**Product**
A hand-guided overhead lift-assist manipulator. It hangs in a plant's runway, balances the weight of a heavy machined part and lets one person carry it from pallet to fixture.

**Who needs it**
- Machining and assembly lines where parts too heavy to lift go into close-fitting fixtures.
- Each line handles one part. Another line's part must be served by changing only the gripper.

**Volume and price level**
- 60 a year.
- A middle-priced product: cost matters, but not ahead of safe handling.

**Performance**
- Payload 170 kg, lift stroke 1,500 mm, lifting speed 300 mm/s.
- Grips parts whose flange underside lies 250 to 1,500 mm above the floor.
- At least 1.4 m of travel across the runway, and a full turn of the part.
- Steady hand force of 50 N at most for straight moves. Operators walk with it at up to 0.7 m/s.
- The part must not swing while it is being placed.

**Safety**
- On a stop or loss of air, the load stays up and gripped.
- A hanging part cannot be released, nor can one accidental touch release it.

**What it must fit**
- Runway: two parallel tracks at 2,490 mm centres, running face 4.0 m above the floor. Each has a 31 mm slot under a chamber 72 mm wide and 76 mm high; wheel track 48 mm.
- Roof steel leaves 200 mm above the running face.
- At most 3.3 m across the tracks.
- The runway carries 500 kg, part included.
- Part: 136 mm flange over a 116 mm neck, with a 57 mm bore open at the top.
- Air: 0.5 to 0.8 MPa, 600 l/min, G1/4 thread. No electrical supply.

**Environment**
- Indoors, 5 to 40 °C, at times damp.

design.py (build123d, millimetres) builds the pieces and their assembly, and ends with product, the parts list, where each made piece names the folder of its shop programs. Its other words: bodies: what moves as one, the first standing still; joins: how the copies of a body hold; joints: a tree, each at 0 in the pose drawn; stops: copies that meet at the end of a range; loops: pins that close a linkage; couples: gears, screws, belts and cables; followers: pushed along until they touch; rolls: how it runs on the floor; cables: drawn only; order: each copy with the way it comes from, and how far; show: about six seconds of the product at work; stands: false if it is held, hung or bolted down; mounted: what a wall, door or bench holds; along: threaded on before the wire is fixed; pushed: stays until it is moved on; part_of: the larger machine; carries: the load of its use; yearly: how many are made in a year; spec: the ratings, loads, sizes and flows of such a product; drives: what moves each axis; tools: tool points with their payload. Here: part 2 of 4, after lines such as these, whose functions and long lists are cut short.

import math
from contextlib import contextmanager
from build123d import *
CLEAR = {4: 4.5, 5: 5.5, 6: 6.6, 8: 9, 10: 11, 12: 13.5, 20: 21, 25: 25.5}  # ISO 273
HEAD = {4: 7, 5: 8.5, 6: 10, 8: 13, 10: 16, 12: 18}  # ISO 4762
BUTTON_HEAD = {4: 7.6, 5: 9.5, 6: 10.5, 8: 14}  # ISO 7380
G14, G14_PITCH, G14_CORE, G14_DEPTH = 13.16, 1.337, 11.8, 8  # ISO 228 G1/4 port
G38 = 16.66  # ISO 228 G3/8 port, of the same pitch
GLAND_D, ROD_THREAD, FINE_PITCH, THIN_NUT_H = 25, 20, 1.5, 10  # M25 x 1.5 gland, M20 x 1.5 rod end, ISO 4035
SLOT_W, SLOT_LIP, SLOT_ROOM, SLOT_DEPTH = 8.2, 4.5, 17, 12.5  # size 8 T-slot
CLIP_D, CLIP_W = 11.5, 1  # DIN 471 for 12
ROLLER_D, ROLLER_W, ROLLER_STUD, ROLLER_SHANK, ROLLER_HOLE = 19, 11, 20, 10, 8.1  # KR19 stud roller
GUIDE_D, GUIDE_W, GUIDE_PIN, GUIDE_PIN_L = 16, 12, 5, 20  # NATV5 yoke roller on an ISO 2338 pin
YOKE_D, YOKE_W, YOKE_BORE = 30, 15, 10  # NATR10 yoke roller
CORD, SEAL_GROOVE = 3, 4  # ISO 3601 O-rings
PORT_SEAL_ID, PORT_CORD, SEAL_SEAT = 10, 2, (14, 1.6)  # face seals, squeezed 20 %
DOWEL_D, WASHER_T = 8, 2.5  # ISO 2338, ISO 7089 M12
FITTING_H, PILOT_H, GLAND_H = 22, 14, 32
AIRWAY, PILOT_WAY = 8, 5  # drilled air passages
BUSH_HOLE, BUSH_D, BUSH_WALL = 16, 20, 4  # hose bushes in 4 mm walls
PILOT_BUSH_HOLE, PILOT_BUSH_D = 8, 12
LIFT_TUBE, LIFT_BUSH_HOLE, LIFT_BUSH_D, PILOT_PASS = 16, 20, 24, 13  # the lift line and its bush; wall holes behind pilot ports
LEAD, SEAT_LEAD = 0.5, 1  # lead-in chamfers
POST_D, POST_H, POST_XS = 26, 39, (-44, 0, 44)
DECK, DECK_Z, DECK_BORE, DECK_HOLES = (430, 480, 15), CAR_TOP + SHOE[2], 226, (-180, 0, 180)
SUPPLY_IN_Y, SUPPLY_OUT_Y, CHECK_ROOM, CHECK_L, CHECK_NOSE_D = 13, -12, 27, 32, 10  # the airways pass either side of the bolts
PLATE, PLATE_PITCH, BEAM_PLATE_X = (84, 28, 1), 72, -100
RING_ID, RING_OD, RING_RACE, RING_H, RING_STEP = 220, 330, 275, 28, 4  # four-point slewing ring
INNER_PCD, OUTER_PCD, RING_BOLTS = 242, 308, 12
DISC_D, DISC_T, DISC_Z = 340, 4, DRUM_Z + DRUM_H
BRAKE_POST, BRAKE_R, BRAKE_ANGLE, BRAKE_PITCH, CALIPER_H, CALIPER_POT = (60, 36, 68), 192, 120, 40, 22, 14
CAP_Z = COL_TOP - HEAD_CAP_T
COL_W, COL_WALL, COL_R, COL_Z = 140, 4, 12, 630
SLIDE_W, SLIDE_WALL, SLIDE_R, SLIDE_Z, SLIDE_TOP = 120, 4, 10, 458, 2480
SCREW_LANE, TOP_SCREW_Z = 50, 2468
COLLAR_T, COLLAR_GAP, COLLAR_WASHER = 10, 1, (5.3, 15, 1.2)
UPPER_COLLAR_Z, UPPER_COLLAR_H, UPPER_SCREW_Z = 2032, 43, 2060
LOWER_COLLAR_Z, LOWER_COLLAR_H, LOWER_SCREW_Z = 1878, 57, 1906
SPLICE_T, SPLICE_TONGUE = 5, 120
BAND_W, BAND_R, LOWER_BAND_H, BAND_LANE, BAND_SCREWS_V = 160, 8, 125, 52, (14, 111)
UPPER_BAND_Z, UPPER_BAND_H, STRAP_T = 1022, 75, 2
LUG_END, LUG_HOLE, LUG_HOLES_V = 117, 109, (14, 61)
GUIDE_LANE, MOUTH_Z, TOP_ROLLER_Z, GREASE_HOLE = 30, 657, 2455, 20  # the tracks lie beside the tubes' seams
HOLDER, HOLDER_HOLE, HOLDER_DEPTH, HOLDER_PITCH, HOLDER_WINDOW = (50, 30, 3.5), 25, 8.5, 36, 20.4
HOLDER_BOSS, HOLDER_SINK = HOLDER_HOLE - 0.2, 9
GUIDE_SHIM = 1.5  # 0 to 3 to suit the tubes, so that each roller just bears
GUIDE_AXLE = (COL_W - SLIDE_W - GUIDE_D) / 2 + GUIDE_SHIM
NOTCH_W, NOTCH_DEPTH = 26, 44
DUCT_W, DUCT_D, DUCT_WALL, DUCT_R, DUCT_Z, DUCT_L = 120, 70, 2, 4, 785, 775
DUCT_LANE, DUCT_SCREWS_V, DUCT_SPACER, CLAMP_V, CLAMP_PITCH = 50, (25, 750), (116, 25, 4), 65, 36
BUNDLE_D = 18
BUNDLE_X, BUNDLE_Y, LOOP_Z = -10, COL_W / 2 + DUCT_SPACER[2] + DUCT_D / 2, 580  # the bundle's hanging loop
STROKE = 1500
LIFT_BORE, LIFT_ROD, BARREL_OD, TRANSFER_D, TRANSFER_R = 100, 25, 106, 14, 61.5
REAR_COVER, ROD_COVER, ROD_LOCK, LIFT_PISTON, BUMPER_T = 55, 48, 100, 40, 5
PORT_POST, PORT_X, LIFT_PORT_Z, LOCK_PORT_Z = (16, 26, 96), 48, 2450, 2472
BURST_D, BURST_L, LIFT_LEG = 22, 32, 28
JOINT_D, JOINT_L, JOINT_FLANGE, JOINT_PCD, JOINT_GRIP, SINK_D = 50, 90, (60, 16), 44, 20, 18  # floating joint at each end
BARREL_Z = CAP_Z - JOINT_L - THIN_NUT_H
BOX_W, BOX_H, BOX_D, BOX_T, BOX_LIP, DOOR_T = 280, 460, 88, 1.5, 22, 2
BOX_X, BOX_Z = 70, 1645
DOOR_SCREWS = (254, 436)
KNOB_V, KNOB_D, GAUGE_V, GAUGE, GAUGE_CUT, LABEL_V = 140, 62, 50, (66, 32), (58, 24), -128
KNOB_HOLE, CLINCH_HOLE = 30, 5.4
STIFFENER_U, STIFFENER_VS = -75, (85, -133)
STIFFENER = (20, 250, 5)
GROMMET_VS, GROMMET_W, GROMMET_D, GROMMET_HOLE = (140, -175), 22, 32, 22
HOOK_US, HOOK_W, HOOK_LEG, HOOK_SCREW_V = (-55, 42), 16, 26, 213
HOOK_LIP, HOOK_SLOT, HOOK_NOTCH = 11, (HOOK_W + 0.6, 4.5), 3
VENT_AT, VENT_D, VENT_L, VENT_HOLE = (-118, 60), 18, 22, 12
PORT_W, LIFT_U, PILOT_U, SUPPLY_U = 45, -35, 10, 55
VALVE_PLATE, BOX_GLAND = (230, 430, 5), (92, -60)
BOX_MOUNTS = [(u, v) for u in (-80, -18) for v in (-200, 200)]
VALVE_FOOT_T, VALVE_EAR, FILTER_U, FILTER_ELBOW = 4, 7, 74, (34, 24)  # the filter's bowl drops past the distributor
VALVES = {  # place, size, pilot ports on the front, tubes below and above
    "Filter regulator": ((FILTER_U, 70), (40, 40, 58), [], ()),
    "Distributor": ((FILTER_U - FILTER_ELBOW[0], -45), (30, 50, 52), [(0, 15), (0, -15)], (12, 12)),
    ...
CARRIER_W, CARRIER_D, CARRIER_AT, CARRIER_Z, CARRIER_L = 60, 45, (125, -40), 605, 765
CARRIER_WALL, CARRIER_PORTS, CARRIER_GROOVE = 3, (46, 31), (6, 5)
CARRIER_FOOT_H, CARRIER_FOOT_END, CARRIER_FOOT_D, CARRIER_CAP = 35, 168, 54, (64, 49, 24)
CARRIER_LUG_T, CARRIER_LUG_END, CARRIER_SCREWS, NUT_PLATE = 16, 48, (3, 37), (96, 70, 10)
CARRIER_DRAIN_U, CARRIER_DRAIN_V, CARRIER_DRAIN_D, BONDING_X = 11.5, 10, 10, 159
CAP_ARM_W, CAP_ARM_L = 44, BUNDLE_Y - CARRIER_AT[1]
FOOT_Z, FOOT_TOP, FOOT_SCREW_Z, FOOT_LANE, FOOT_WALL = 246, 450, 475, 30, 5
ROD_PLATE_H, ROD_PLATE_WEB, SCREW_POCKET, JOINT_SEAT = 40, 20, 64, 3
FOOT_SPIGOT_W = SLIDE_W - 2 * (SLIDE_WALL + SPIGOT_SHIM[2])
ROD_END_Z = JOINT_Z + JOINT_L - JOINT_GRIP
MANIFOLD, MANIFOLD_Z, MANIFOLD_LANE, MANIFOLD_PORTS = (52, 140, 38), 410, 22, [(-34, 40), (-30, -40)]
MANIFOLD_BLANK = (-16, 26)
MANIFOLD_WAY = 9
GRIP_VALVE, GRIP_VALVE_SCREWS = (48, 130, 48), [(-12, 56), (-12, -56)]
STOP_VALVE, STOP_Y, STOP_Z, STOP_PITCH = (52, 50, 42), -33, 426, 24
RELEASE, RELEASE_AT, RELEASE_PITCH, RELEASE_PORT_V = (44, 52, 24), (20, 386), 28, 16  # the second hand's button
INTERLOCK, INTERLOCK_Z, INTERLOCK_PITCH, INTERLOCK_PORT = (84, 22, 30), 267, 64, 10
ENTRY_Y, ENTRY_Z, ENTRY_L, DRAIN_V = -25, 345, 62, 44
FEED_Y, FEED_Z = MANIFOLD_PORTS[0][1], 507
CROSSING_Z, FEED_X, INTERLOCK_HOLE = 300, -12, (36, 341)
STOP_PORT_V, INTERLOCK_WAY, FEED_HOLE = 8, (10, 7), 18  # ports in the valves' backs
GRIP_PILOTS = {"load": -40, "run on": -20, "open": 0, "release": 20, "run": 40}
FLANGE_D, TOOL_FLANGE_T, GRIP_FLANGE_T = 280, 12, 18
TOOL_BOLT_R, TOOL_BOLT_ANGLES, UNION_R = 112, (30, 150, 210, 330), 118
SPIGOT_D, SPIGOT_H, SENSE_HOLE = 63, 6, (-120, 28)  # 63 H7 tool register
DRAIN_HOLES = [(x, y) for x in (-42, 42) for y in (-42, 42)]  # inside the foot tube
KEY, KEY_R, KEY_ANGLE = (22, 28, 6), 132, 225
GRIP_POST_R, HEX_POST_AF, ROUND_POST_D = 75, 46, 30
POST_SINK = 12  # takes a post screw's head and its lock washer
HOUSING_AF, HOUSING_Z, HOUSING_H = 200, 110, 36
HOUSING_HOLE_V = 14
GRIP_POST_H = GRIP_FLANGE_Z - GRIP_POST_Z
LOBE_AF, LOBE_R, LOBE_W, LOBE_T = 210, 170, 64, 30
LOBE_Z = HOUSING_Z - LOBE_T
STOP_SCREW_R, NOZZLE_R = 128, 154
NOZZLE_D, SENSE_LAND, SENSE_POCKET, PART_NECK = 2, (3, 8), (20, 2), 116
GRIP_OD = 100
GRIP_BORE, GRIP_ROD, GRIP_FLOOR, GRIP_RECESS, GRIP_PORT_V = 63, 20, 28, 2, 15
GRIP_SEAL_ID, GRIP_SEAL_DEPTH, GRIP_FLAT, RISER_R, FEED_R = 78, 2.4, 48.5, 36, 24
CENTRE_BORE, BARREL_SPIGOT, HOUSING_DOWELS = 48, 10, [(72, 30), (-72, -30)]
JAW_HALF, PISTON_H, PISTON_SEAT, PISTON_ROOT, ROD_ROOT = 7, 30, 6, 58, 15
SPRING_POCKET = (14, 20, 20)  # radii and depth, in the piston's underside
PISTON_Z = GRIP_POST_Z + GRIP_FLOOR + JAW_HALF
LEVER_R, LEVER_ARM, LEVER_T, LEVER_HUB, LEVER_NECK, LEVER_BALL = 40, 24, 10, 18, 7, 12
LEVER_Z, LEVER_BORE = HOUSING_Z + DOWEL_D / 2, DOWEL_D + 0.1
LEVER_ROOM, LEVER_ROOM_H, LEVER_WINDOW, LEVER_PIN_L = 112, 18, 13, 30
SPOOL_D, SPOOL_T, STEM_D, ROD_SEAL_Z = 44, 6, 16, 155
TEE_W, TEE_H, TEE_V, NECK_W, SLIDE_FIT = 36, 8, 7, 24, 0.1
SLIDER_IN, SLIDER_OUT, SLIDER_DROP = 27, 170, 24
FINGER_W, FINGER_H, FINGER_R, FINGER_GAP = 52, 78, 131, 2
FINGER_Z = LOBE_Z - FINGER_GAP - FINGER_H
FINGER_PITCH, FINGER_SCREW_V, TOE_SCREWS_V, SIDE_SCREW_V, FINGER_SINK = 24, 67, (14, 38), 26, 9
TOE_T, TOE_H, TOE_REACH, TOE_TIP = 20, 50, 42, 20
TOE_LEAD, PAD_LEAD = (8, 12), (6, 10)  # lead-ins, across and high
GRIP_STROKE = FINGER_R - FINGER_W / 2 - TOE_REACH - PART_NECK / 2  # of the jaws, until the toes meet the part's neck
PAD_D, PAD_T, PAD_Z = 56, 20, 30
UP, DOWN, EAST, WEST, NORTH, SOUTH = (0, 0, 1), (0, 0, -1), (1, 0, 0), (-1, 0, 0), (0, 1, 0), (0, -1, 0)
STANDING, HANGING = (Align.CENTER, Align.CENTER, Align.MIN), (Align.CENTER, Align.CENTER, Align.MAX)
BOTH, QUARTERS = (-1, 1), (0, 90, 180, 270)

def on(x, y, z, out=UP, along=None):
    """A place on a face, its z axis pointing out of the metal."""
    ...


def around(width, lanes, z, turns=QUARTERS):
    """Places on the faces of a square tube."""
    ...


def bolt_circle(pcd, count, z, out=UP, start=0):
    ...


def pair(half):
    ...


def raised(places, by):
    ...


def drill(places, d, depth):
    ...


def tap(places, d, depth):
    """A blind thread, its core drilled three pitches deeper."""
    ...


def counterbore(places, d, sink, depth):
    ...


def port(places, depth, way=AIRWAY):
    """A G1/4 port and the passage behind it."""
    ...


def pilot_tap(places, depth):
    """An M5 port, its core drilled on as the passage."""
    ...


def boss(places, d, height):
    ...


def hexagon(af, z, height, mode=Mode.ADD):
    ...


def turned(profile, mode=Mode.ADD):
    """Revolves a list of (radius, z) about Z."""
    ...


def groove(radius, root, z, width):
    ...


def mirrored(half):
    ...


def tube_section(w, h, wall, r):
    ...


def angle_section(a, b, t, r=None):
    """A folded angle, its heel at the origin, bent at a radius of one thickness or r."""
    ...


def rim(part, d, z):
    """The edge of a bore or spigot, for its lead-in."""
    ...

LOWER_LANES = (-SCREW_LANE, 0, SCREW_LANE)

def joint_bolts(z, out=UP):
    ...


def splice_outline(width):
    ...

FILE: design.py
def make_narrow_splice_plate():
    with BuildPart() as p:
        extrude(splice_outline(COL_W - 2 * COLLAR_GAP), SPLICE_T)
    return p.part


def band_screws(width):
    lanes = zip(QUARTERS, (-BAND_LANE, BAND_LANE) * 2)
    return [at for a, u in lanes for v in BAND_SCREWS_V for at in around(width, [u], COL_Z + v, [a])]


STRAP_Z = UPPER_BAND_Z + UPPER_BAND_H / 2


def holder_screws(z):
    return [on(u, 0, z) for u in pair(HOLDER_PITCH / 2)]


def holder_seats(width, z, wall):
    """Two roller holders in each face of a tube."""
    places = around(width, pair(GUIDE_LANE), z)
    drill(places, HOLDER_HOLE, wall)
    drill([at * screw for at in places for screw in holder_screws(0)], 4, wall)


def make_column():
    """The slide's upper rollers run on greased tracks in its bore; the straps cover the grease holes."""
    face = COL_W / 2
    with BuildPart() as p:
        extrude(tube_section(COL_W, COL_W, COL_WALL, COL_R), CAP_Z - COL_Z)
        with Locations((0, 0, -COL_Z)):
            drill(around(COL_W, pair(SCREW_LANE), TOP_SCREW_Z), 5, COL_WALL)
            drill(around(COL_W, pair(SCREW_LANE), UPPER_SCREW_Z) + around(COL_W, LOWER_LANES, LOWER_SCREW_Z), 5, COL_WALL)
            drill([on(face, 0, LIFT_PORT_Z, EAST)], BURST_D + 2, COL_WALL)
            drill([on(face, 0, LOCK_PORT_Z, EAST)], 11, COL_WALL)
            drill([on(BOX_X + u, -face, BOX_Z + v, SOUTH) for u, v in BOX_MOUNTS], 5, COL_WALL)
            drill([on(x, face, DUCT_Z + v, NORTH) for x in pair(DUCT_LANE) for v in DUCT_SCREWS_V], 5, COL_WALL)
            holder_seats(COL_W, MOUTH_Z, COL_WALL)
            drill(around(COL_W, [0], STRAP_Z), GREASE_HOLE, COL_WALL)
            drill(band_screws(COL_W) + around(COL_W, pair(SCREW_LANE), STRAP_Z, [0]), 5, COL_WALL)
    return p.part


def make_lower_band():
    """One of the two halves that cover the rollers at the column's mouth."""
    leg = BAND_W - STRAP_T - LEAD
    with BuildPart() as p:
        extrude(Pos(-BAND_W / 2, -BAND_W / 2) * angle_section(leg, leg, STRAP_T, BAND_R), LOWER_BAND_H)
        with Locations((0, 0, -COL_Z)):
            drill(band_screws(BAND_W), CLEAR[5], STRAP_T)
    return p.part


def strap_section():
    """Wraps the column's corner that points to -y; its lugs lie along the other diagonal."""
    t = STRAP_T
    inner, outer = COL_W / 2 * math.sqrt(2), (COL_W / 2 + t) * math.sqrt(2)
    half = [(outer - t, -t), (LUG_END, -t), (LUG_END, 0), (inner, 0)]
    radii = [((0, -inner), COL_R), ((0, -outer), COL_R + t), *[((s * x, y), r) for s in BOTH for (x, y), r in ((half[0], t), (half[3], 2 * t))]]
    with BuildSketch() as s:
        Polygon((0, -outer), *half, (0, -inner), *[(-x, y) for x, y in reversed(half)], align=None)
        for corner, r in radii:
            fillet(s.vertices().sort_by_distance((*corner, 0))[0], r)
    return s.sketch


LUG_SPOTS = [(x, v) for x in pair(LUG_HOLE) for v in LUG_HOLES_V]
STRAP_SCREWS = [Rot(0, 0, -135) * on(COL_W / 2 + STRAP_T, u, UPPER_BAND_H / 2, EAST) for u in pair(SCREW_LANE)]


def make_front_strap():
    with BuildPart() as p:
        extrude(strap_section(), UPPER_BAND_H, dir=UP)
        drill([on(x, 0, v, NORTH) for x, v in LUG_SPOTS], CLEAR[5], STRAP_T)
    return p.part


def make_rear_strap():
    with BuildPart() as p:
        add(make_front_strap())
        drill(STRAP_SCREWS, CLEAR[5], STRAP_T)
    return p.part


def make_roller_holder():
    """z = 0 lies on the shim; the boss enters the tube's wall, which shuts the pin in."""
    l, w, t = HOLDER
    with BuildPart() as p:
        with BuildSketch():
            RectangleRounded(l, w, 4)
        extrude(amount=t)
        boss([on(0, 0, 0, DOWN)], HOLDER_BOSS, HOLDER_DEPTH)
        with BuildSketch():
            RectangleRounded(HOLDER_WINDOW, GUIDE_W + 0.2, 2.1)
        extrude(amount=HOLDER_DEPTH, both=True, mode=Mode.SUBTRACT)
        drill([on(0, w / 2, -GUIDE_AXLE, NORTH)], GUIDE_PIN, w)
        with Locations(*holder_screws(t)):
            CounterSinkHole(CLEAR[4] / 2, HOLDER_SINK / 2, t, 90)
    return p.part


def make_guide_shim():
    with BuildPart() as p:
        with BuildSketch():
            RectangleRounded(*HOLDER[:2], 4)
        extrude(amount=GUIDE_SHIM)
        drill([on(0, 0, GUIDE_SHIM)], HOLDER_HOLE + 0.2, GUIDE_SHIM)
        drill(holder_screws(GUIDE_SHIM), CLEAR[4], GUIDE_SHIM)
    return p.part


def make_slide():
    """The column's rollers run on two greased tracks, bare of paint, on each face."""
    face = SLIDE_W / 2
    with BuildPart() as p:
        extrude(tube_section(SLIDE_W, SLIDE_W, SLIDE_WALL, SLIDE_R), SLIDE_TOP - SLIDE_Z)
        with BuildSketch(Plane.YZ.offset(face)):  # passes the burst valve and the lock's elbow
            with Locations((0, SLIDE_TOP - SLIDE_Z)):
                SlotOverall(2 * NOTCH_DEPTH, NOTCH_W, rotation=90)
        extrude(amount=-SLIDE_WALL, mode=Mode.SUBTRACT)
        with Locations((0, 0, -SLIDE_Z)):
            holder_seats(SLIDE_W, TOP_ROLLER_Z, SLIDE_WALL)
            drill(around(SLIDE_W, pair(FOOT_LANE), FOOT_SCREW_Z), CLEAR[8], SLIDE_WALL)
            drill([on(-face, FEED_Y, FEED_Z, WEST)], BUSH_HOLE, SLIDE_WALL)
            drill([on(face, y, CARRIER_Z - CARRIER_FOOT_H / 2, EAST) for y in CARRIER_SCREWS], CLEAR[8], SLIDE_WALL)
    return p.part


CLAMP_SCREWS = [on(BUNDLE_X + u, DUCT_D / 2, CLAMP_V, NORTH) for u in pair(CLAMP_PITCH / 2)]


def make_duct():
    with BuildPart() as p:
        extrude(tube_section(DUCT_W, DUCT_D, DUCT_WALL, DUCT_R), DUCT_L)
        drill([on(x, -DUCT_D / 2, v, SOUTH) for x in pair(DUCT_LANE) for v in DUCT_SCREWS_V], CLEAR[5], DUCT_WALL)
        drill([on(x, DUCT_D / 2, v, NORTH) for x in pair(DUCT_LANE) for v in DUCT_SCREWS_V], 11, DUCT_WALL)  # for the driver
        drill(CLAMP_SCREWS, CLEAR[5], DUCT_WALL)
    return p.part


def make_duct_spacer():
    with BuildPart() as p:
        with BuildSketch():
            RectangleRounded(*DUCT_SPACER[:2], 2)
        extrude(amount=DUCT_SPACER[2])
        drill([on(x, 0, 0, DOWN) for x in pair(DUCT_LANE)], CLEAR[5], DUCT_SPACER[2])
    return p.part


# ---- Control box
DOOR_SPOTS = [(u, v) for u in pair(DOOR_SCREWS[0] / 2) for v in pair(DOOR_SCREWS[1] / 2)]
BOX_SIDE_HOLES = [on(-BOX_W / 2, v, GROMMET_W, WEST) for v in GROMMET_VS]
BOX_VENT = on(VENT_AT[0], -BOX_H / 2, VENT_AT[1], SOUTH)
HOOK_BACK = BOX_D + 2 * DOOR_T - HOOK_LEG  # the back of the hooks' lips


def make_box():
    t, bend = BOX_T, 2 * BOX_T
    low = (Align.CENTER, Align.MIN)
    with BuildPart() as p:
        with BuildSketch(Plane.XZ):  # back, long sides and their lips
            RectangleRounded(BOX_W, BOX_D, bend, align=low)
            with Locations((0, t)):
                RectangleRounded(BOX_W - 2 * t, BOX_D - 2 * t, t, align=low, mode=Mode.SUBTRACT)
                Rectangle(BOX_W - 2 * BOX_LIP, BOX_D, align=low, mode=Mode.SUBTRACT)
        extrude(amount=BOX_H / 2 - bend, both=True)
        with BuildSketch(Plane.YZ):  # top and bottom
            RectangleRounded(BOX_H, 2 * BOX_D, bend, align=low)
            with Locations((0, t)):
                RectangleRounded(BOX_H - 2 * t, 2 * BOX_D, t, align=low, mode=Mode.SUBTRACT)
            Rectangle(BOX_H, BOX_D, align=low, mode=Mode.INTERSECT)
        extrude(amount=BOX_W / 2 - bend, both=True)
        with GridLocations(BOX_W - 2 * bend, BOX_H - 2 * bend, 2, 2):  # corner reliefs
            Box(2 * bend, 2 * bend, bend, align=STANDING, mode=Mode.SUBTRACT)
        with Locations(*[(u, 0, BOX_D / 2) for u in pair((BOX_W - t) / 2)]):  # the walls meet at the corners
            Box(t, BOX_H, BOX_D - 2 * bend)
        with Locations(*[(0, v, bend) for v in pair((BOX_H - t) / 2)]):
            Box(BOX_W - 2 * t - 1, t, BOX_D - bend, align=STANDING)
        drill([on(u, v, BOX_D) for u, v in DOOR_SPOTS], CLINCH_HOLE, t)
        drill([on(u, v, t) for u, v in BOX_MOUNTS], CLEAR[5], t)
        drill([on(*BOX_GLAND, t)], CLEAR[GLAND_D], t)
        drill(BOX_SIDE_HOLES + [on(PILOT_U, BOX_H / 2, PORT_W, NORTH)], GROMMET_HOLE, t)
        drill([on(LIFT_U, BOX_H / 2, PORT_W, NORTH)], CLEAR[GLAND_D], t)
        drill([on(SUPPLY_U, BOX_H / 2, PORT_W, NORTH)], CLEAR[20], t)
        drill([BOX_VENT], VENT_HOLE, t)
        with Locations(*[(u, BOX_H / 2, HOOK_BACK - LEAD) for u in HOOK_US]):  # slots for the hooks' lips
            Box(HOOK_SLOT[0], 2 * t, HOOK_SLOT[1], align=STANDING, mode=Mode.SUBTRACT)
    return p.part


def make_door():
    t = DOOR_T
    with BuildPart() as p:
        with BuildSketch():
            RectangleRounded(BOX_W, BOX_H, 5)
            with Locations((0, GAUGE_V)):
                RectangleRounded(*GAUGE_CUT, 1, mode=Mode.SUBTRACT)
            with Locations(*[(u, BOX_H / 2) for u in HOOK_US]):  # room for the hooks' bends
                Rectangle(HOOK_SLOT[0], 2 * HOOK_NOTCH, mode=Mode.SUBTRACT)
        extrude(amount=t)
        drill([on(u, v, t) for u, v in DOOR_SPOTS], CLEAR[4], t)
        drill([on(0, KNOB_V, t)], KNOB_HOLE + 0.5, t)
        drill([on(u, LABEL_V, t) for u in pair(PLATE_PITCH / 2)], 4, t)
        drill([on(STIFFENER_U, v, t) for v in STIFFENER_VS] + [on(u, HOOK_SCREW_V, t) for u in HOOK_US], CLEAR[5], t)
    return p.part


def make_door_stiffener():
    with BuildPart() as p:
        Box(*STIFFENER, align=HANGING)
        drill([on(0, v, 0) for v in pair((STIFFENER_VS[0] - STIFFENER_VS[1]) / 2)], 5, STIFFENER[2])
    return p.part


def make_door_hook():
    """Lies on the box's top with its lip in a slot, and holds the door at the height of its screws."""
    t, leg = DOOR_T, HOOK_LEG
    bends = [((0, 0), 2 * t), ((0, leg), 2 * t), ((t, t), t), ((t, leg - t), t)]
    with BuildPart() as p:
        with BuildSketch() as s:
            Polygon((0, 0), (leg, 0), (leg, t), (t, t), (t, leg - t), (HOOK_LIP, leg - t), (HOOK_LIP, leg), (0, leg), align=None)
            for corner, r in bends:
                fillet(s.vertices().sort_by_distance((*corner, 0))[0], r)
        extrude(amount=HOOK_W / 2, both=True)
        fillet(p.edges().filter_by(Axis.Y).group_by(Axis.X)[-1], 6)
        drill([on(BOX_H / 2 + t - HOOK_SCREW_V, 0, 0, SOUTH)], CLEAR[5], t)
    return p.part


def valve_ears(name):
    w, h, _ = VALVES[name][1]
    return [(s * (w / 2 + VALVE_EAR), -s * h / 2) for s in BOTH]


VALVE_SCREWS = [(u + du, v + dv) for name, ((u, v), *_) in VALVES.items() for du, dv in valve_ears(name)]


def make_valve_plate():
    w, h, t = VALVE_PLATE
    with BuildPart() as p:
        with BuildSketch():
            RectangleRounded(w, h, 6)
            with Locations((w / 2, BOX_GLAND[1])):
                SlotCenterToCenter(w - 2 * BOX_GLAND[0], 46, mode=Mode.SUBTRACT)
        extrude(amount=t)
        drill([on(u, v, t) for u, v in BOX_MOUNTS], CLEAR[5], t)
        drill([on(u, v, t) for u, v in VALVE_SCREWS], 4, t)
    return p.part


# ---- Hose carrier and foot
CARRIER_SPOTS = [(x, y) for x in pair(CARRIER_PORTS[0] / 2) for y in pair(CARRIER_PORTS[1] / 2)]


def carrier_section():
    w, d, wall = CARRIER_W, CARRIER_D, CARRIER_WALL
    gw, gd = CARRIER_GROOVE
    with BuildSketch() as s:
        RectangleRounded(w, d, 3)
        RectangleRounded(w - 2 * wall, d - 2 * wall, 6, mode=Mode.SUBTRACT)
        with Locations(*[Rot(0, 0, a) * Pos(0, (w if a % 180 else d) / 2) for a in QUARTERS]):
            RectangleRounded(gw + 2 * wall, gd + wall, 2, align=(Align.CENTER, Align.MAX))
            RectangleRounded(gw, 2 * gd, 1, mode=Mode.SUBTRACT)
        with Locations(*CARRIER_SPOTS):
            Circle(6)
            Circle(2.5, mode=Mode.SUBTRACT)
    return s.sketch


def make_hose_carrier():
    with BuildPart() as p:
        extrude(carrier_section(), CARRIER_L)
        drill([on(x, y, z, out) for x, y in CARRIER_SPOTS for z, out in ((0, DOWN), (CARRIER_L, UP))], 6, 18)
        drill([on(u, -CARRIER_D / 2, CARRIER_DRAIN_V, SOUTH) for u in pair(CARRIER_DRAIN_U)], CARRIER_DRAIN_D, CARRIER_WALL)
    return p.part


BONDING_SCREW = on(BONDING_X - SLIDE_W / 2, CARRIER_AT[1] - CARRIER_FOOT_D / 2, -CARRIER_FOOT_H / 2, SOUTH)


def make_carrier_foot():
    """x = 0 lies on the slide; the carrier stands on z = 0."""
    cx, cy, h = CARRIER_AT[0] - SLIDE_W / 2, CARRIER_AT[1], CARRIER_FOOT_H
    front, back, end = cy - CARRIER_FOOT_D / 2, cy + CARRIER_FOOT_D / 2, CARRIER_FOOT_END - SLIDE_W / 2
    with BuildPart() as p:
        with BuildSketch() as s:
            Polygon((0, front), (end, front), (end, back), (CARRIER_LUG_T, back), (CARRIER_LUG_T, CARRIER_LUG_END), (0, CARRIER_LUG_END), align=None)
            fillet(s.vertices().sort_by_distance((CARRIER_LUG_T, back, 0))[0], 8.5)
            fillet(s.vertices().group_by(Axis.X)[-1], 5)
        extrude(amount=-h)
        drill([on(cx, cy, -h, DOWN)], GLAND_D, 12)
        drill([on(cx, cy, 0)], GLAND_D - FINE_PITCH, h)
        counterbore([on(cx + x, cy + y, -h, DOWN) for x, y in CARRIER_SPOTS], 6, 7, h)
        drill([on(0, y, -h / 2, WEST) for y in CARRIER_SCREWS], CLEAR[8], CARRIER_LUG_T)
        tap([BONDING_SCREW], 4, 10)
    return p.part


def make_nut_plate():
    """Backs the slide's wall behind the carrier foot."""
    w, h, t = NUT_PLATE
    with BuildPart() as p:
        with BuildSketch():
            RectangleRounded(w, h, 6)
        extrude(amount=t)
        drill([on(u, 0, t) for u in CARRIER_SCREWS], 8, t)
    return p.part


CAP_GLANDS = [on(0, y, CARRIER_CAP[2]) for y in (0, CAP_ARM_L)]


def make_carrier_cap():
    """Its arm holds the bundle beside the duct, so that the loop hangs plumb from both ends."""
    w, d, h = CARRIER_CAP
    with BuildPart() as p:
        with BuildSketch() as s:
            RectangleRounded(w, d, 4)
            with Locations((0, CAP_ARM_L / 2)):
                SlotCenterToCenter(CAP_ARM_L, CAP_ARM_W, rotation=90)
            fillet([s.vertices().sort_by_distance((x, d / 2, 0))[0] for x in pair(CAP_ARM_W / 2)], 5.5)
        extrude(amount=h)
        drill(CAP_GLANDS, GLAND_D, 12)
        drill(CAP_GLANDS, GLAND_D - FINE_PITCH, h)
        counterbore([on(x, y, h) for x, y in CARRIER_SPOTS], 6, 7, h)
    return p.part


def make_rod_plate():
    """Welded on the foot tube; its spigot enters the slide, and the floating joint's flange is screwed into its recess."""
    h = ROD_PLATE_H
    with BuildPart() as p:
        with BuildSketch():
            RectangleRounded(SLIDE_W, SLIDE_W, SLIDE_R)
        extrude(amount=SLIDE_Z - FOOT_TOP)
        with BuildSketch():
            RectangleRounded(FOOT_SPIGOT_W, FOOT_SPIGOT_W, SLIDE_R)
        extrude(amount=h)
        drill([on(0, 0, h)], JOINT_FLANGE[0] + 0.2, JOINT_SEAT)
        chamfer(p.edges().group_by(Axis.Z)[-1], SEAT_LEAD)
        drill([on(0, 0, 0, DOWN)], SCREW_POCKET, h - ROD_PLATE_WEB)
        drill(joint_bolts(h), CLEAR[8], h)
        drill([on(FEED_X, FEED_Y, 0, DOWN)], FEED_HOLE, h)
        tap(around(FOOT_SPIGOT_W, pair(FOOT_LANE), FOOT_SCREW_Z - FOOT_TOP), 8, 14)
    return p.part


MANIFOLD_SCREWS = [on(-SLIDE_W / 2, y, MANIFOLD_Z + MANIFOLD[2] / 2, WEST) for y in pair(MANIFOLD_LANE)]
STOP_SCREWS = [on(SLIDE_W / 2, STOP_Y + u, STOP_Z, EAST) for u in pair(STOP_PITCH / 2)]
INTERLOCK_BUSH = on(INTERLOCK_HOLE[0], -SLIDE_W / 2, INTERLOCK_HOLE[1], SOUTH)
MANIFOLD_PILOT = on(-SLIDE_W / 2, FEED_Y, MANIFOLD_Z + MANIFOLD[2] / 2, WEST)
GRIP_PORTS = {name: on(-SLIDE_W / 2, y, MANIFOLD_Z - GRIP_VALVE[2] / 2, WEST) for name, y in GRIP_PILOTS.items()}
RELEASE_FACE = on(RELEASE_AT[0], SLIDE_W / 2, RELEASE_AT[1], NORTH, WEST)
RELEASE_PORTS = [RELEASE_FACE * Pos(0, v) for v in (-RELEASE_PORT_V, 0, RELEASE_PORT_V)]
RELEASE_SCREWS = [RELEASE_FACE * Pos(u, 0) for u in pair(RELEASE_PITCH / 2)]
STOP_PORTS = [on(SLIDE_W / 2, STOP_Y, STOP_Z + v, EAST) for v in pair(STOP_PORT_V)]
INTERLOCK_WAYS = [on(x, -SLIDE_W / 2, INTERLOCK_Z + INTERLOCK_WAY[1], SOUTH) for x in pair(INTERLOCK_WAY[0])]
CROSSINGS = around(SLIDE_W, [0], CROSSING_Z, (0, 180))
INTERLOCK_SCREWS = [on(x, -SLIDE_W / 2, INTERLOCK_Z, SOUTH) for x in pair(INTERLOCK_PITCH / 2)]


def make_foot_tube():
    face, wall = SLIDE_W / 2, FOOT_WALL
    with BuildPart() as p:
        extrude(tube_section(SLIDE_W, SLIDE_W, wall, SLIDE_R), FOOT_TOP - FOOT_Z)
        with Locations((0, 0, -FOOT_Z)):
            drill(MANIFOLD_SCREWS + STOP_SCREWS + INTERLOCK_SCREWS + RELEASE_SCREWS, 5, wall)
            drill([on(face, ENTRY_Y, ENTRY_Z, EAST)], GLAND_D, wall)
            drill(CROSSINGS, BUSH_HOLE, wall)
            drill([MANIFOLD_PILOT, *GRIP_PORTS.values(), *STOP_PORTS, *INTERLOCK_WAYS, *RELEASE_PORTS], PILOT_PASS, wall)
            drill([INTERLOCK_BUSH], PILOT_BUSH_HOLE, wall)
    return p.part


def tool_bolts(z):
    return [Rot(0, 0, a) * on(TOOL_BOLT_R, 0, z) for a in TOOL_BOLT_ANGLES]


def flange_outline():
    """A disc with a flat for the key."""
    with BuildSketch() as s:
        Circle(FLANGE_D / 2)
        with PolarLocations(KEY_R, 1, KEY_ANGLE):
            Rectangle(FLANGE_D, FLANGE_D, align=(Align.MIN, Align.CENTER), mode=Mode.SUBTRACT)
    return s.sketch


def make_tool_flange():
    t = TOOL_FLANGE_T
    with BuildPart() as p:
        extrude(flange_outline(), t)
        drill([on(0, 0, t)], SPIGOT_D, t)
        chamfer(rim(p, SPIGOT_D, 0), SEAT_LEAD)
        drill(tool_bolts(t), CLEAR[12], t)
        drill([on(x, 0, t) for x in pair(UNION_R)], 22, t)
        drill([on(x, y, t) for x, y in DRAIN_HOLES], CLEAR[5], t)
        drill([on(*SENSE_HOLE, t)], CLEAR[12], t)
    return p.part


MANIFOLD_END = on(MANIFOLD_BLANK[0], -MANIFOLD[1] / 2, MANIFOLD_BLANK[1], SOUTH)


def make_manifold():
    """x = 0 lies on the foot; it leads supply and exhaust to the grip valve under it, and feeds the stop valve from its back."""
    w, l, h = MANIFOLD
    with BuildPart() as p:
        with BuildSketch() as s:
            Rectangle(w, l, align=(Align.MAX, Align.CENTER))
            fillet(s.vertices().group_by(Axis.X)[0], 16)
        extrude(amount=h)
        port([on(x, y, h) for x, y in MANIFOLD_PORTS], h, MANIFOLD_WAY)
        drill([on(0, y, h / 2, EAST) for y in pair(MANIFOLD_LANE)], CLEAR[5], w)
        pilot_tap([on(0, FEED_Y, h / 2, EAST)], -MANIFOLD_PORTS[0][0])
        tap([on(x, y, 0, DOWN) for x, y in GRIP_VALVE_SCREWS], 5, 14)
        tap([MANIFOLD_END], 8, 14)
    return p.part


# ---- Gripper
KEY_SCREW = Rot(0, 0, KEY_ANGLE) * on(KEY_R, 0, GRIP_FLANGE_T / 2, EAST, NORTH)


def make_gripper_flange():
    """Its recess closes the top of the grip cylinder."""
    t = GRIP_FLANGE_T
    with BuildPart() as p:
        extrude(flange_outline(), t)
        boss([on(0, 0, t)], SPIGOT_D - 0.06, SPIGOT_H)
        chamfer(p.edges().group_by(Axis.Z)[-1], SEAT_LEAD)
        drill([on(0, 0, 0, DOWN)], GRIP_OD + 0.2, GRIP_RECESS)
        counterbore(bolt_circle(2 * GRIP_POST_R, 4, t, start=45), 10, POST_SINK, t)
        drill(tool_bolts(t), 12, t)
        drill([on(x, 0, t) for x in pair(UNION_R)], G14, t)
        drill([on(*SENSE_HOLE, t)], CLEAR[12], t)
        tap([KEY_SCREW], 8, 17)
    return p.part

def make_flange_key():
    """Lies on the flats of both flanges and clocks the gripper."""
    with BuildPart() as p:
        with BuildSketch():
            with Locations((0, (KEY[1] - KEY[0]) / 2)):
                RectangleRounded(*KEY[:2], 3)
        extrude(amount=KEY[2])
        drill([on(0, 0, KEY[2])], CLEAR[8], KEY[2])
    return p.part


POST_ENDS = [on(0, 0, 0, DOWN), on(0, 0, GRIP_POST_H)]


def make_hex_post():
    with BuildPart() as p:
        hexagon(HEX_POST_AF, 0, GRIP_POST_H)
        tap(POST_ENDS, 10, 22)
    return p.part


def make_round_post():
    with BuildPart() as p:
        Cylinder(ROUND_POST_D / 2, GRIP_POST_H, align=STANDING)
        chamfer(p.edges().filter_by(GeomType.CIRCLE), 1)
        tap(POST_ENDS, 10, 22)
    return p.part


BARREL_PORTS = around(2 * GRIP_FLAT, [0], GRIP_PORT_V, (0, 180))


def make_grip_barrel():
    """The -x port feeds the room under the piston (close), the +x port the room above it (open)."""
    r, bore, spigot, rod = GRIP_OD / 2, GRIP_BORE / 2, CENTRE_BORE / 2 - 0.03, GRIP_ROD / 2
    top, seal = GRIP_POST_H + GRIP_RECESS, GRIP_SEAL_ID / 2 + CORD
    ledge = top - GRIP_SEAL_DEPTH
    with BuildPart() as p:
        turned([(rod + 1, -BARREL_SPIGOT), (spigot - LEAD, -BARREL_SPIGOT), (spigot, LEAD - BARREL_SPIGOT), (spigot, 0), (r, 0), (r, top - LEAD), (r - LEAD, top),
                (seal, top), (seal, ledge), (bore + 1, ledge), (bore, ledge - 2), (bore, GRIP_FLOOR), (rod, GRIP_FLOOR), (rod, 2 - BARREL_SPIGOT)])
        drill(raised(BARREL_PORTS, 2), 22, 2)
        port(BARREL_PORTS[:1], GRIP_FLAT - RISER_R + 3, 6)
        port(BARREL_PORTS[1:], GRIP_FLAT - FEED_R + 3, 6)
        drill([on(RISER_R, 0, ledge)], PILOT_WAY, ledge - GRIP_PORT_V)
        drill([on(-FEED_R, 0, GRIP_FLOOR)], PILOT_WAY, GRIP_FLOOR - GRIP_PORT_V)
    return p.part


def make_grip_piston():
    r, h, hub = GRIP_BORE / 2 - 0.05, PISTON_H, 18
    with BuildPart() as p:
        turned([(0, 0), (hub, 0), (hub, 1.5), (r - LEAD, 1.5), (r, 2), *groove(r, PISTON_ROOT / 2, h / 2, SEAL_GROOVE), (r, h - 2), (r - LEAD, h - 1.5), (hub, h - 1.5), (hub, h), (0, h)])
        drill([on(0, 0, 0, DOWN)], GRIP_ROD, PISTON_SEAT)
        drill([on(0, 0, PISTON_SEAT, DOWN)], *SEAL_SEAT)  # seals the screw's hole
        inner, outer, deep = SPRING_POCKET
        turned([(inner, 0), (outer, 0), (outer, deep), (inner, deep)], Mode.SUBTRACT)
        counterbore([on(0, 0, h)], 8, 9, h)
    return p.part


def make_grip_rod():
    """z = 0 is the middle of the groove that the four levers reach into."""
    r, stem, spool, flank = GRIP_ROD / 2 - 0.03, STEM_D / 2, SPOOL_D / 2, (LEVER_BALL + SLIDE_FIT) / 2
    low, top, collar = PAD_Z + PAD_T - LEVER_Z, PISTON_Z + PISTON_SEAT - LEVER_Z, LEVER_BALL / 2 + SPOOL_T
    with BuildPart() as p:
        turned([(0, low), (stem, low), (stem, -collar), (spool, -collar), *groove(spool, stem, 0, 2 * flank), (spool, collar), (r, collar),
                *groove(r, ROD_ROOT / 2, ROD_SEAL_Z - LEVER_Z, SEAL_GROOVE), (r, top - LEAD), (r - LEAD, top), (0, top)])
        tap([on(0, 0, low, DOWN), on(0, 0, top)], 8, 17)
    return p.part


def make_centre_pad():
    """Enters the workpiece's bore and centres the open gripper."""
    with BuildPart() as p:
        r = PAD_D / 2
        turned([(0, 0), (r - PAD_LEAD[0], 0), (r, PAD_LEAD[1]), (r, PAD_T - 1.5), (r - 1.5, PAD_T), (0, PAD_T)])
        counterbore([on(0, 0, 0, DOWN)], 8, 9, PAD_T)
    return p.part


def make_lever_housing():
    with BuildPart() as p:
        with BuildSketch() as s:
            RegularPolygon(HOUSING_AF / 2, 8, major_radius=False, rotation=22.5)
            fillet(s.vertices(), 5)
        extrude(amount=HOUSING_H)
        drill([on(0, 0, HOUSING_H)], CENTRE_BORE, HOUSING_H)
        with BuildSketch():
            for a in (0, 90):
                SlotOverall(LEVER_ROOM, LEVER_T + 0.4, rotation=a)
        extrude(amount=LEVER_ROOM_H, mode=Mode.SUBTRACT)
        with BuildSketch():  # seats of the lever pins
            with PolarLocations(LEVER_R, 4):
                RectangleRounded(DOWEL_D + 0.04, LEVER_PIN_L + 6, 3.2)
        extrude(amount=DOWEL_D, mode=Mode.SUBTRACT)
        drill(bolt_circle(2 * GRIP_POST_R, 4, HOUSING_H, start=45), CLEAR[10], HOUSING_H)
        drill([on(x, y, HOUSING_H) for x, y in HOUSING_DOWELS], DOWEL_D, HOUSING_H)
        tap(around(HOUSING_AF, [0], HOUSING_HOLE_V, range(0, 360, 45)), 5, 10)  # for the tool's accessories
    return p.part


def make_lobed_plate():
    web = LOBE_T - TEE_V - TEE_H
    with BuildPart() as p:
        with BuildSketch() as s:
            RegularPolygon(LOBE_AF / 2, 8, major_radius=False, rotation=22.5)
            for a in (0, 90):
                Rectangle(2 * LOBE_R, LOBE_W, rotation=a)
            fillet(s.vertices().filter_by(lambda v: min(abs(v.X), abs(v.Y)) < LOBE_W / 2 + 1), 11)
        extrude(amount=LOBE_T)
        for plane in (Plane.XZ, Plane.YZ):
            with BuildSketch(plane):
                Polygon(*mirrored([(NECK_W / 2, 0), (NECK_W / 2, TEE_V), (TEE_W / 2, TEE_V), (TEE_W / 2, TEE_V + TEE_H)]), align=None)
            extrude(amount=LOBE_R, both=True, mode=Mode.SUBTRACT)
        with BuildSketch(Plane.XY.offset(LOBE_T)):
            Circle(CENTRE_BORE / 2)
            for a in (0, 90):
                SlotOverall(LEVER_ROOM, LEVER_WINDOW, rotation=a)
        extrude(amount=-web, mode=Mode.SUBTRACT)
        counterbore(bolt_circle(2 * GRIP_POST_R, 4, 0, DOWN, 45), 10, 11, LOBE_T)
        drill([on(x, y, LOBE_T) for x, y in HOUSING_DOWELS], DOWEL_D + 0.2, LOBE_T)
        drill(bolt_circle(2 * STOP_SCREW_R, 4, LOBE_T), 12, web)
        port([on(-NOZZLE_R, 0, LOBE_T)], web, NOZZLE_D)
    return p.part


def make_lever():
    with BuildPart() as p:
        with BuildSketch() as s:
            Circle(LEVER_HUB / 2)
            with PolarLocations(LEVER_ARM, 2, 180, 180):
                Circle(LEVER_BALL / 2)
                Rectangle(LEVER_ARM, LEVER_NECK, align=(Align.MAX, Align.CENTER))
            fillet(s.vertices().filter_by(lambda v: abs(min(abs(v.X), abs(v.Y)) - LEVER_NECK / 2) < 0.01), 2.6)
        extrude(amount=LEVER_T / 2, both=True)
        drill([on(0, 0, LEVER_T / 2)], LEVER_BORE, LEVER_T)
    return p.part


def make_slider():
    """x is the radius from the column's axis, z = 0 the lobed plate's underside."""
    top, neck = TEE_V + TEE_H - SLIDE_FIT, NECK_W - SLIDE_FIT
    with BuildPart() as p:
        with BuildSketch(Plane.YZ.offset(SLIDER_IN)):
            Polygon(*mirrored([(neck / 2, -SLIDER_DROP), (neck / 2, TEE_V), (TEE_W / 2 - LEAD, TEE_V), (TEE_W / 2 - LEAD, top)]), align=None)
        extrude(amount=SLIDER_OUT - SLIDER_IN)
        Box(2 * FINGER_R - FINGER_W, NECK_W, SLIDER_DROP, align=HANGING, mode=Mode.SUBTRACT)
        with BuildSketch(Plane.XY.offset(top)):  # the lever's pocket
            with Locations((LEVER_R, 0)):
                RectangleRounded(LEVER_BALL + SLIDE_FIT, LEVER_T + 8, 3.2)
        extrude(amount=-LEVER_BALL, mode=Mode.SUBTRACT)
        chamfer(p.faces().sort_by(Axis.Z)[-1].inner_wires()[0].edges(), SEAT_LEAD)
        with BuildSketch(Plane.XY.offset(top)):  # the keeper screw's slot
            with Locations((STOP_SCREW_R, 0)):
                SlotCenterToCenter(2 * JAW_HALF, 13)
        extrude(amount=-3, mode=Mode.SUBTRACT)
        drill([on(FINGER_R + u, neck / 2, FINGER_Z + FINGER_SCREW_V - LOBE_Z, NORTH) for u in pair(FINGER_PITCH / 2)], 8.4, neck)
        with BuildSketch(Plane.XY.offset(top)):  # vents the nozzle at every place but one: the land shuts it with the toes on the part's neck
            with Locations((SLIDER_OUT, 0)):
                RectangleRounded(2 * (SLIDER_OUT - NOZZLE_R + JAW_HALF + 2 * NOZZLE_D), SENSE_POCKET[0], 3)
            with Locations((NOZZLE_R + GRIP_STROKE, 0)):
                Rectangle(*SENSE_LAND, mode=Mode.SUBTRACT)
        extrude(amount=-SENSE_POCKET[1], mode=Mode.SUBTRACT)
    return p.part


FINGER_SCREWS = [on(u, -FINGER_W / 2, FINGER_SCREW_V, SOUTH) for u in pair(FINGER_PITCH / 2)]
TOE_SCREWS = [on(FINGER_W / 2, 0, v, EAST) for v in TOE_SCREWS_V]
SIDE_SCREW = on((TOE_T - FINGER_W) / 2, FINGER_W / 2, SIDE_SCREW_V, NORTH)


def make_finger():
    cheek = (FINGER_W - NECK_W) / 2
    with BuildPart() as p:
        Box(FINGER_W, FINGER_W, FINGER_H, align=STANDING)
        with Locations((0, 0, FINGER_H)):
            Box(FINGER_W, NECK_W, SLIDER_DROP - FINGER_GAP, align=HANGING, mode=Mode.SUBTRACT)
        with Locations((-FINGER_W / 2, 0, 0)):
            Box(2 * TOE_T, NECK_W, FINGER_H, align=STANDING, mode=Mode.SUBTRACT)
        counterbore(FINGER_SCREWS, 8, FINGER_SINK, cheek)
        drill(FINGER_SCREWS, 8, FINGER_W)
        counterbore(TOE_SCREWS, 8, FINGER_SINK, FINGER_W - TOE_T)
        drill([SIDE_SCREW], 10, FINGER_W)
    return p.part


def make_toe():
    """x = 0 lies on the floor of the finger's slot; the slope under its tip steers the open gripper over the part's flange."""
    tip = -TOE_T - TOE_REACH
    with BuildPart() as p:
        with BuildSketch(Plane.XZ) as s:
            Polygon((0, 0), (0, TOE_H), (-TOE_T, TOE_H), (-TOE_T, TOE_TIP), (tip, TOE_TIP), (tip, TOE_LEAD[1]), (tip + TOE_LEAD[0], 0), align=None)
            fillet(s.vertices().sort_by_distance((-TOE_T, TOE_TIP, 0))[0], 5.5)
            chamfer(s.vertices().sort_by_distance((tip, TOE_TIP, 0))[0], 2)
        extrude(amount=(NECK_W - SLIDE_FIT) / 2, both=True)
        tap([on(0, 0, TOE_SCREWS_V[0], EAST)], 8, 14)
        drill([on(0, 0, TOE_SCREWS_V[1], EAST)], 8, TOE_T)
    return p.part


# ---- Bought parts
def make_cap_screw(d, length):
    with BuildPart() as p:
        Cylinder(HEAD[d] / 2, d, align=STANDING)
        Cylinder(d / 2, length, align=HANGING)
        hexagon(0.8 * d, d / 2, d, Mode.SUBTRACT)
    return p.part


def make_button_screw(d, length):
    r = BUTTON_HEAD[d] / 2
    with BuildPart() as p:
        turned([(0, -length), (d / 2, -length), (d / 2, 0), (r, 0), (r, 0.1 * d), (0.8 * r, 0.35 * d), (0.45 * r, 0.55 * d), (0, 0.55 * d)])
        hexagon(0.6 * d, 0.2 * d, d, Mode.SUBTRACT)
    return p.part


def make_countersunk_screw(d, length):
    with BuildPart() as p:
        turned([(0, -length), (d / 2, -length), (d / 2, -0.62 * d), (1.12 * d, 0), (0, 0)])
        hexagon(0.6 * d, -0.4 * d, d, Mode.SUBTRACT)
    return p.part


def make_nut(d, af, height):
    with BuildPart() as p:
        hexagon(af, 0, height)
        drill([on(0, 0, height)], d, height)
    return p.part


def make_ring(bore, outside, height):
    """A washer, bumper, seal or bearing ring."""
    with BuildPart() as p:
        Cylinder(outside / 2, height, align=STANDING)
        drill([on(0, 0, height)], bore, height)
    return p.part


def make_clinch_nut():
    with BuildPart() as p:
        turned([(2, -0.9), (2.7, -0.9), (2.7, 0), (3.95, 0), (3.95, 2), (2, 2)])
    return p.part


def make_clip():
    with BuildPart() as p:
        with BuildSketch():
            Circle(7.8)
            Rectangle(9, 8, align=(Align.MIN, Align.CENTER))
            Circle(CLIP_D / 2, mode=Mode.SUBTRACT)
            Rectangle(10, 1.5, align=(Align.MIN, Align.CENTER), mode=Mode.SUBTRACT)
            with Locations((7.3, 2.4), (7.3, -2.4)):
                Circle(0.85, mode=Mode.SUBTRACT)
        extrude(amount=CLIP_W)
    return p.part


def make_dowel(d, length):
    with BuildPart() as p:
        Cylinder(d / 2, length, align=STANDING)
        chamfer(p.edges().filter_by(GeomType.CIRCLE), d / 10)
    return p.part


def make_standoff(d, af, height, stud, depth):
    with BuildPart() as p:
        hexagon(af, 0, height)
        Cylinder(d / 2, stud, align=HANGING)
        drill([on(0, 0, height)], d, depth)
    return p.part


def make_o_ring(bore, cord=CORD):
    with BuildPart() as p:
        Torus((bore + cord) / 2, cord / 2)
    return p.part


def make_slot_nut():
    """z = 0 is the profile's face; the slot runs along x."""
    with BuildPart() as p:
        with BuildSketch(Plane.YZ):
            Polygon(*mirrored([(5.3, -11), (8, -7.8), (8, -SLOT_LIP), (3.9, -SLOT_LIP), (3.9, -2)]), align=None)
        extrude(amount=10, both=True)
        drill([on(0, 0, 0)], 8, SLOT_DEPTH)
    return p.part


def make_stud_roller():
    # its ring turns on needles round the stud; both are one solid here
    with BuildPart() as p:
        turned([(0, -ROLLER_STUD), (4, -ROLLER_STUD), (4, 0), (7, 0), (7, 0.6), (ROLLER_D / 2, 0.6), (ROLLER_D / 2, ROLLER_W + 0.6), (0, ROLLER_W + 0.6)])
        hexagon(4, ROLLER_W - 3, 4, Mode.SUBTRACT)
    return p.part


def make_yoke_roller():
    # its ring turns on needles between two side washers; all are one solid here
    with BuildPart() as p:
        Cylinder(POST_D / 2 - 2, YOKE_W, align=STANDING)
        boss([on(0, 0, LEAD)], YOKE_D, YOKE_W - 2 * LEAD)
        drill([on(0, 0, YOKE_W)], YOKE_BORE, YOKE_W)
    return p.part


def make_guide_race():
    """The inner ring with its two side washers."""
    bore, end = GUIDE_PIN / 2, GUIDE_W / 2
    with BuildPart() as p:
        turned([(bore, -end), (6.25, -end), *groove(6.25, 4.95, 0, GUIDE_W - 0.9), (6.25, end), (bore, end)])
    return p.part


def make_guide_roller():
    with BuildPart() as p:
        Cylinder(GUIDE_D / 2, GUIDE_W - 1)
        Cylinder(5, GUIDE_W, mode=Mode.SUBTRACT)
    return p.part


def make_buffer(d, length, stud):
    """A buffer or glide on an M8 stud."""
    with BuildPart() as p:
        Cylinder(d / 2, length, align=STANDING)
        chamfer(p.edges().group_by(Axis.Z)[-1], 1.5)
        Cylinder(4, stud, align=HANGING)
    return p.part


def make_outer_race():
    with BuildPart() as p:
        Cylinder(RING_OD / 2, RING_H, align=STANDING)
        drill([on(0, 0, RING_H)], RING_RACE + 0.1, RING_H)
        drill(bolt_circle(OUTER_PCD, RING_BOLTS, RING_H), 10, RING_H)
        turned([(RING_RACE / 2, 9.95), (RING_RACE / 2 + 6.05, 16), (RING_RACE / 2, 22.05)], Mode.SUBTRACT)
    return p.part


def make_inner_race():
    with BuildPart() as p:
        r = RING_RACE / 2
        turned([(RING_ID / 2, 0), (r, 0), (r, 6), (r + 6, 12), (r, 18), (r, RING_H), (RING_ID / 2, RING_H)])  # the row of balls is a ridge
        drill(bolt_circle(INNER_PCD, RING_BOLTS, RING_H), 10, RING_H)
    return p.part


def make_caliper():
    """Stands on the brake post; the disc runs in its mouth at +y."""
    w, d, _ = BRAKE_POST
    mouth = DISC_Z + DISC_T / 2 - DECK_Z - BRAKE_POST[2]
    with BuildPart() as p:
        with Locations((0, 11)):
            Box(w, d + 22, CALIPER_H, align=STANDING)
        boss([on(0, 28, CALIPER_H)], 44, CALIPER_POT)
        with Locations((0, BRAKE_R - DISC_D / 2 + 18, mouth)):
            Box(w, 40, DISC_T + 1, mode=Mode.SUBTRACT)
        drill([on(x, 0, CALIPER_H) for x in pair(BRAKE_PITCH / 2)], CLEAR[8], CALIPER_H)
        drill([on(22, 28, CALIPER_H + CALIPER_POT / 2, EAST)], 4, 10)
    return p.part


LIFT_PORT, LOCK_PORT = (on(PORT_X, 0, z - BARREL_Z, EAST, DOWN) for z in (LIFT_PORT_Z, LOCK_PORT_Z))


def make_lift_barrel():
    """Hangs by its rear stud from z = 0: rear cover, barrel, rod cover and rod lock; two transfer pipes lead to the port post on top."""
    bore_end = REAR_COVER + STROKE + LIFT_PISTON + 2 * BUMPER_T
    cover_end = bore_end + ROD_COVER
    r, rod, low, high = BARREL_OD / 2, LIFT_ROD / 2 + 0.05, -bore_end - ROD_COVER / 2, -REAR_COVER / 2
    with BuildPart() as p:
        turned([(0, 0), (0, -REAR_COVER), (LIFT_BORE / 2, -REAR_COVER), (LIFT_BORE / 2, -bore_end), (rod, -bore_end), (rod, -cover_end - ROD_LOCK), (r - 6, -cover_end - ROD_LOCK),
                (r - 6, -cover_end), (r, -cover_end), (r, 0)])
        Cylinder(ROD_THREAD / 2, THIN_NUT_H + JOINT_GRIP, align=STANDING)
        with Locations((PORT_X - PORT_POST[0] / 2, 0)):
            Box(*PORT_POST, align=STANDING)
        for angle, d in ((45, TRANSFER_D), (-45, 6)):
            boss([Rot(0, 0, angle) * on(TRANSFER_R, 0, low)], d, high - low)
            boss([Rot(0, 0, angle) * on(r - 2, 0, z, EAST) for z in (low + d, high - d)], d - 2, TRANSFER_R - r + 2)
        drill([LIFT_PORT], G38, 10)
        drill([LOCK_PORT], 5, 8)
        drill([on(0, 0, -REAR_COVER, DOWN)], 16, 28)  # breather of the upper room
        drill([Rot(0, 0, 135) * on(r, 0, 18 - REAR_COVER, EAST)], TRANSFER_D, r)
    return p.part


LIFT_PISTON_Z = BARREL_Z - REAR_COVER - BUMPER_T - LIFT_PISTON


def make_lift_rod():
    """Piston and rod; z = 0 is the threaded end."""
    under, r = LIFT_PISTON_Z - ROD_END_Z, LIFT_BORE / 2 - 0.1
    with BuildPart() as p:
        turned([(0, 0), (ROD_THREAD / 2, 0), (ROD_THREAD / 2, 40), (LIFT_ROD / 2, 40), (LIFT_ROD / 2, under), (r, under),
                *groove(r, LIFT_BORE / 2 - 2.5, under + LIFT_PISTON / 2, SEAL_GROOVE), (r, under + LIFT_PISTON), (0, under + LIFT_PISTON)])
        boss([on(0, 0, under, DOWN), on(0, 0, under + LIFT_PISTON)], 60, BUMPER_T)  # polyurethane bumpers
    return p.part


def make_floating_joint():
    # its ball and socket are one solid here
    with BuildPart() as p:
        boss([on(0, 0, 0)], *JOINT_FLANGE)
        Cylinder(JOINT_D / 2, JOINT_L - 30, align=STANDING)
        hexagon(30, JOINT_L - 30, 30)
        drill([on(0, 0, JOINT_L)], ROD_THREAD, JOINT_GRIP + 5)
        drill(joint_bolts(0, DOWN), 8, JOINT_FLANGE[1] - 1)
    return p.part


def make_burst_valve():
    """Shuts when the flow out of the cylinder passes its setting."""
    with BuildPart() as p:
        Cylinder(G38 / 2, 9, align=HANGING)
        Cylinder(BURST_D / 2, BURST_L, align=STANDING)
        drill([on(0, 0, BURST_L)], G38, 10)
        drill([on(0, 0, BURST_L)], LIFT_TUBE - 4, BURST_L + 9)
    return p.part


def make_fitting(tube):
    """Straight G1/4 push-in fitting."""
    with BuildPart() as p:
        turned([(3, -7), (G14 / 2, -7), (G14 / 2, 0), (8, 0), (8, 17), (7, 17), (7, 19), (9, 19), (9, FITTING_H), (tube / 2, FITTING_H), (tube / 2, 8), (3, 8)])
        hexagon(17, 0, 7)
        drill([on(0, 0, 8)], 6, 15)
    return p.part


def make_pilot_fitting():
    with BuildPart() as p:
        turned([(1, -4), (2.5, -4), (2.5, 0), (5, 0), (5, PILOT_H), (2, PILOT_H), (2, 4), (1, 4)])
    return p.part


def make_port_part(af, height, d, top):
    """A G1/4 plug, silencer or valve cartridge: a hexagon and a round top."""
    with BuildPart() as p:
        Cylinder(G14 / 2, 7, align=HANGING)
        hexagon(af, 0, height)
        Cylinder(d / 2, top, align=STANDING)
        hexagon(6, top - 4, 4, Mode.SUBTRACT)
    return p.part


def make_check_valve():
    """A cartridge: in at its nose, out at its neck."""
    with BuildPart() as p:
        add(make_port_part(32, 10, 22, 20))
        Cylinder(4, CHECK_L, align=HANGING)
        boss([on(0, 0, -CHECK_ROOM, DOWN)], CHECK_NOSE_D, CHECK_L - CHECK_ROOM)
        drill([on(0, 0, -CHECK_L, DOWN)], 6, CHECK_L - 12)
        drill([Rot(0, 0, a) * on(4, 0, -15, EAST) for a in (0, 90)], 4, 8)
    return p.part


def make_elbow(thread, length, body, height, tube, leg):
    """Push-in elbow: its stem along z, its leg toward +x."""
    with BuildPart() as p:
        Cylinder(thread / 2, length, align=HANGING)
        Cylinder(body / 2, height, align=STANDING)
        with Locations((0, 0, height)):
            Sphere(max(body, tube + 6) / 2 + 1)
        boss([on(0, 0, height, EAST)], tube + 6, leg)
        drill([on(leg, 0, height, EAST)], tube, leg + 3)
        drill([on(0, 0, height)], max(tube - 4, tube / 2), height + length)
    return p.part


def make_gland():
    with BuildPart() as p:
        turned([(0, -10), (GLAND_D / 2, -10), (GLAND_D / 2, 0), (15, 0), (15, GLAND_H - 3), (12, GLAND_H), (0, GLAND_H)])
        hexagon(33, 0, 6)
        hexagon(33, 12, 14)
        drill([on(0, 0, GLAND_H)], BUNDLE_D, GLAND_H + 10)
    return p.part


def make_hose_entry():
    """Conduit fitting with a drain plug toward +x."""
    with BuildPart() as p:
        turned([(0, -8), (GLAND_D / 2, -8), (GLAND_D / 2, 0), (16, 0), (16, 8), (21, 10), (21, ENTRY_L - 6), (15, ENTRY_L), (0, ENTRY_L)])
        boss([on(0, 0, DRAIN_V, EAST)], 20, 28)
        boss([on(28, 0, DRAIN_V, EAST)], 27, 11)
        drill([on(0, 0, ENTRY_L)], BUNDLE_D, ENTRY_L + 8)
    return p.part


def make_grommet(d, hole, wall, tube=12):
    r, neck, bore = d / 2, hole / 2, tube / 2
    with BuildPart() as p:
        turned([(bore, -wall - 2), (neck, -wall - 2), (neck + min(1.5, hole / 10), -wall), (neck, -wall), (neck, 0), (r, 0), (r - 1.5, d / 8), (bore + 1.5, d / 8), (bore, 1)])
    return p.part


def make_vent():
    r, neck = VENT_D / 2, VENT_HOLE / 2
    with BuildPart() as p:
        turned([(4, -BOX_T - 3), (neck, -BOX_T - 3), (neck + 0.6, -BOX_T), (neck, -BOX_T), (neck, 0), (r, 0), (r, VENT_L - 4), (r - 4, VENT_L), (4, VENT_L)])
    return p.part


def make_hose_clamp():
    """z = 0 lies on the duct's wall; the hose runs along y."""
    centre = DUCT_D / 2 - DUCT_WALL
    with BuildPart() as p:
        Box(CLAMP_PITCH + 14, 30, centre + 17, align=STANDING)
        drill([on(0, 15, centre, NORTH)], BUNDLE_D, 30)
        drill([on(x, 0, 0, DOWN) for x in pair(CLAMP_PITCH / 2)], 5, 14)
    return p.part


def make_valve(name):
    """A valve on the plate in the box; main ports at top and bottom, pilot ports in front."""
    _, (w, h, t), pilots, tubes = VALVES[name]
    level = PORT_W - BOX_T - VALVE_PLATE[2]
    with BuildPart() as p:
        with BuildSketch():
            RectangleRounded(w, h, 4)
        extrude(amount=t)
        with BuildSketch():
            RectangleRounded(w + 2 * VALVE_EAR + 11, h + 11, 3)
        extrude(amount=VALVE_FOOT_T)
        drill([on(u, v, VALVE_FOOT_T) for u, v in valve_ears(name)], CLEAR[4], VALVE_FOOT_T)
        if pilots:
            drill([on(u, v, t) for u, v in pilots], 4, 6)
        else:  # the filter: bowl down, knob up, an elbow in each side
            boss([on(0, -h / 2, level, SOUTH)], 36, 60)
            boss([on(0, h / 2, level, NORTH)], 32, 40)
            for s in BOTH:
                boss([on(0, 0, level, (s, 0, 0))], 16, FILTER_ELBOW[0])
                boss([on(s * FILTER_ELBOW[0], -s * 9, level, (0, s, 0))], 18, FILTER_ELBOW[1] + 9)
                drill([on(s * FILTER_ELBOW[0], s * FILTER_ELBOW[1], level, (0, s, 0))], 12, 12)
        for s, tube in zip(BOTH, tubes):
            drill([on(0, s * h / 2, level, (0, s, 0))], tube, 12)
        if name == "Distributor":
            drill([on(w / 2, BOX_GLAND[1] - VALVES[name][0][1], level, EAST)], 10, 8)
    return p.part
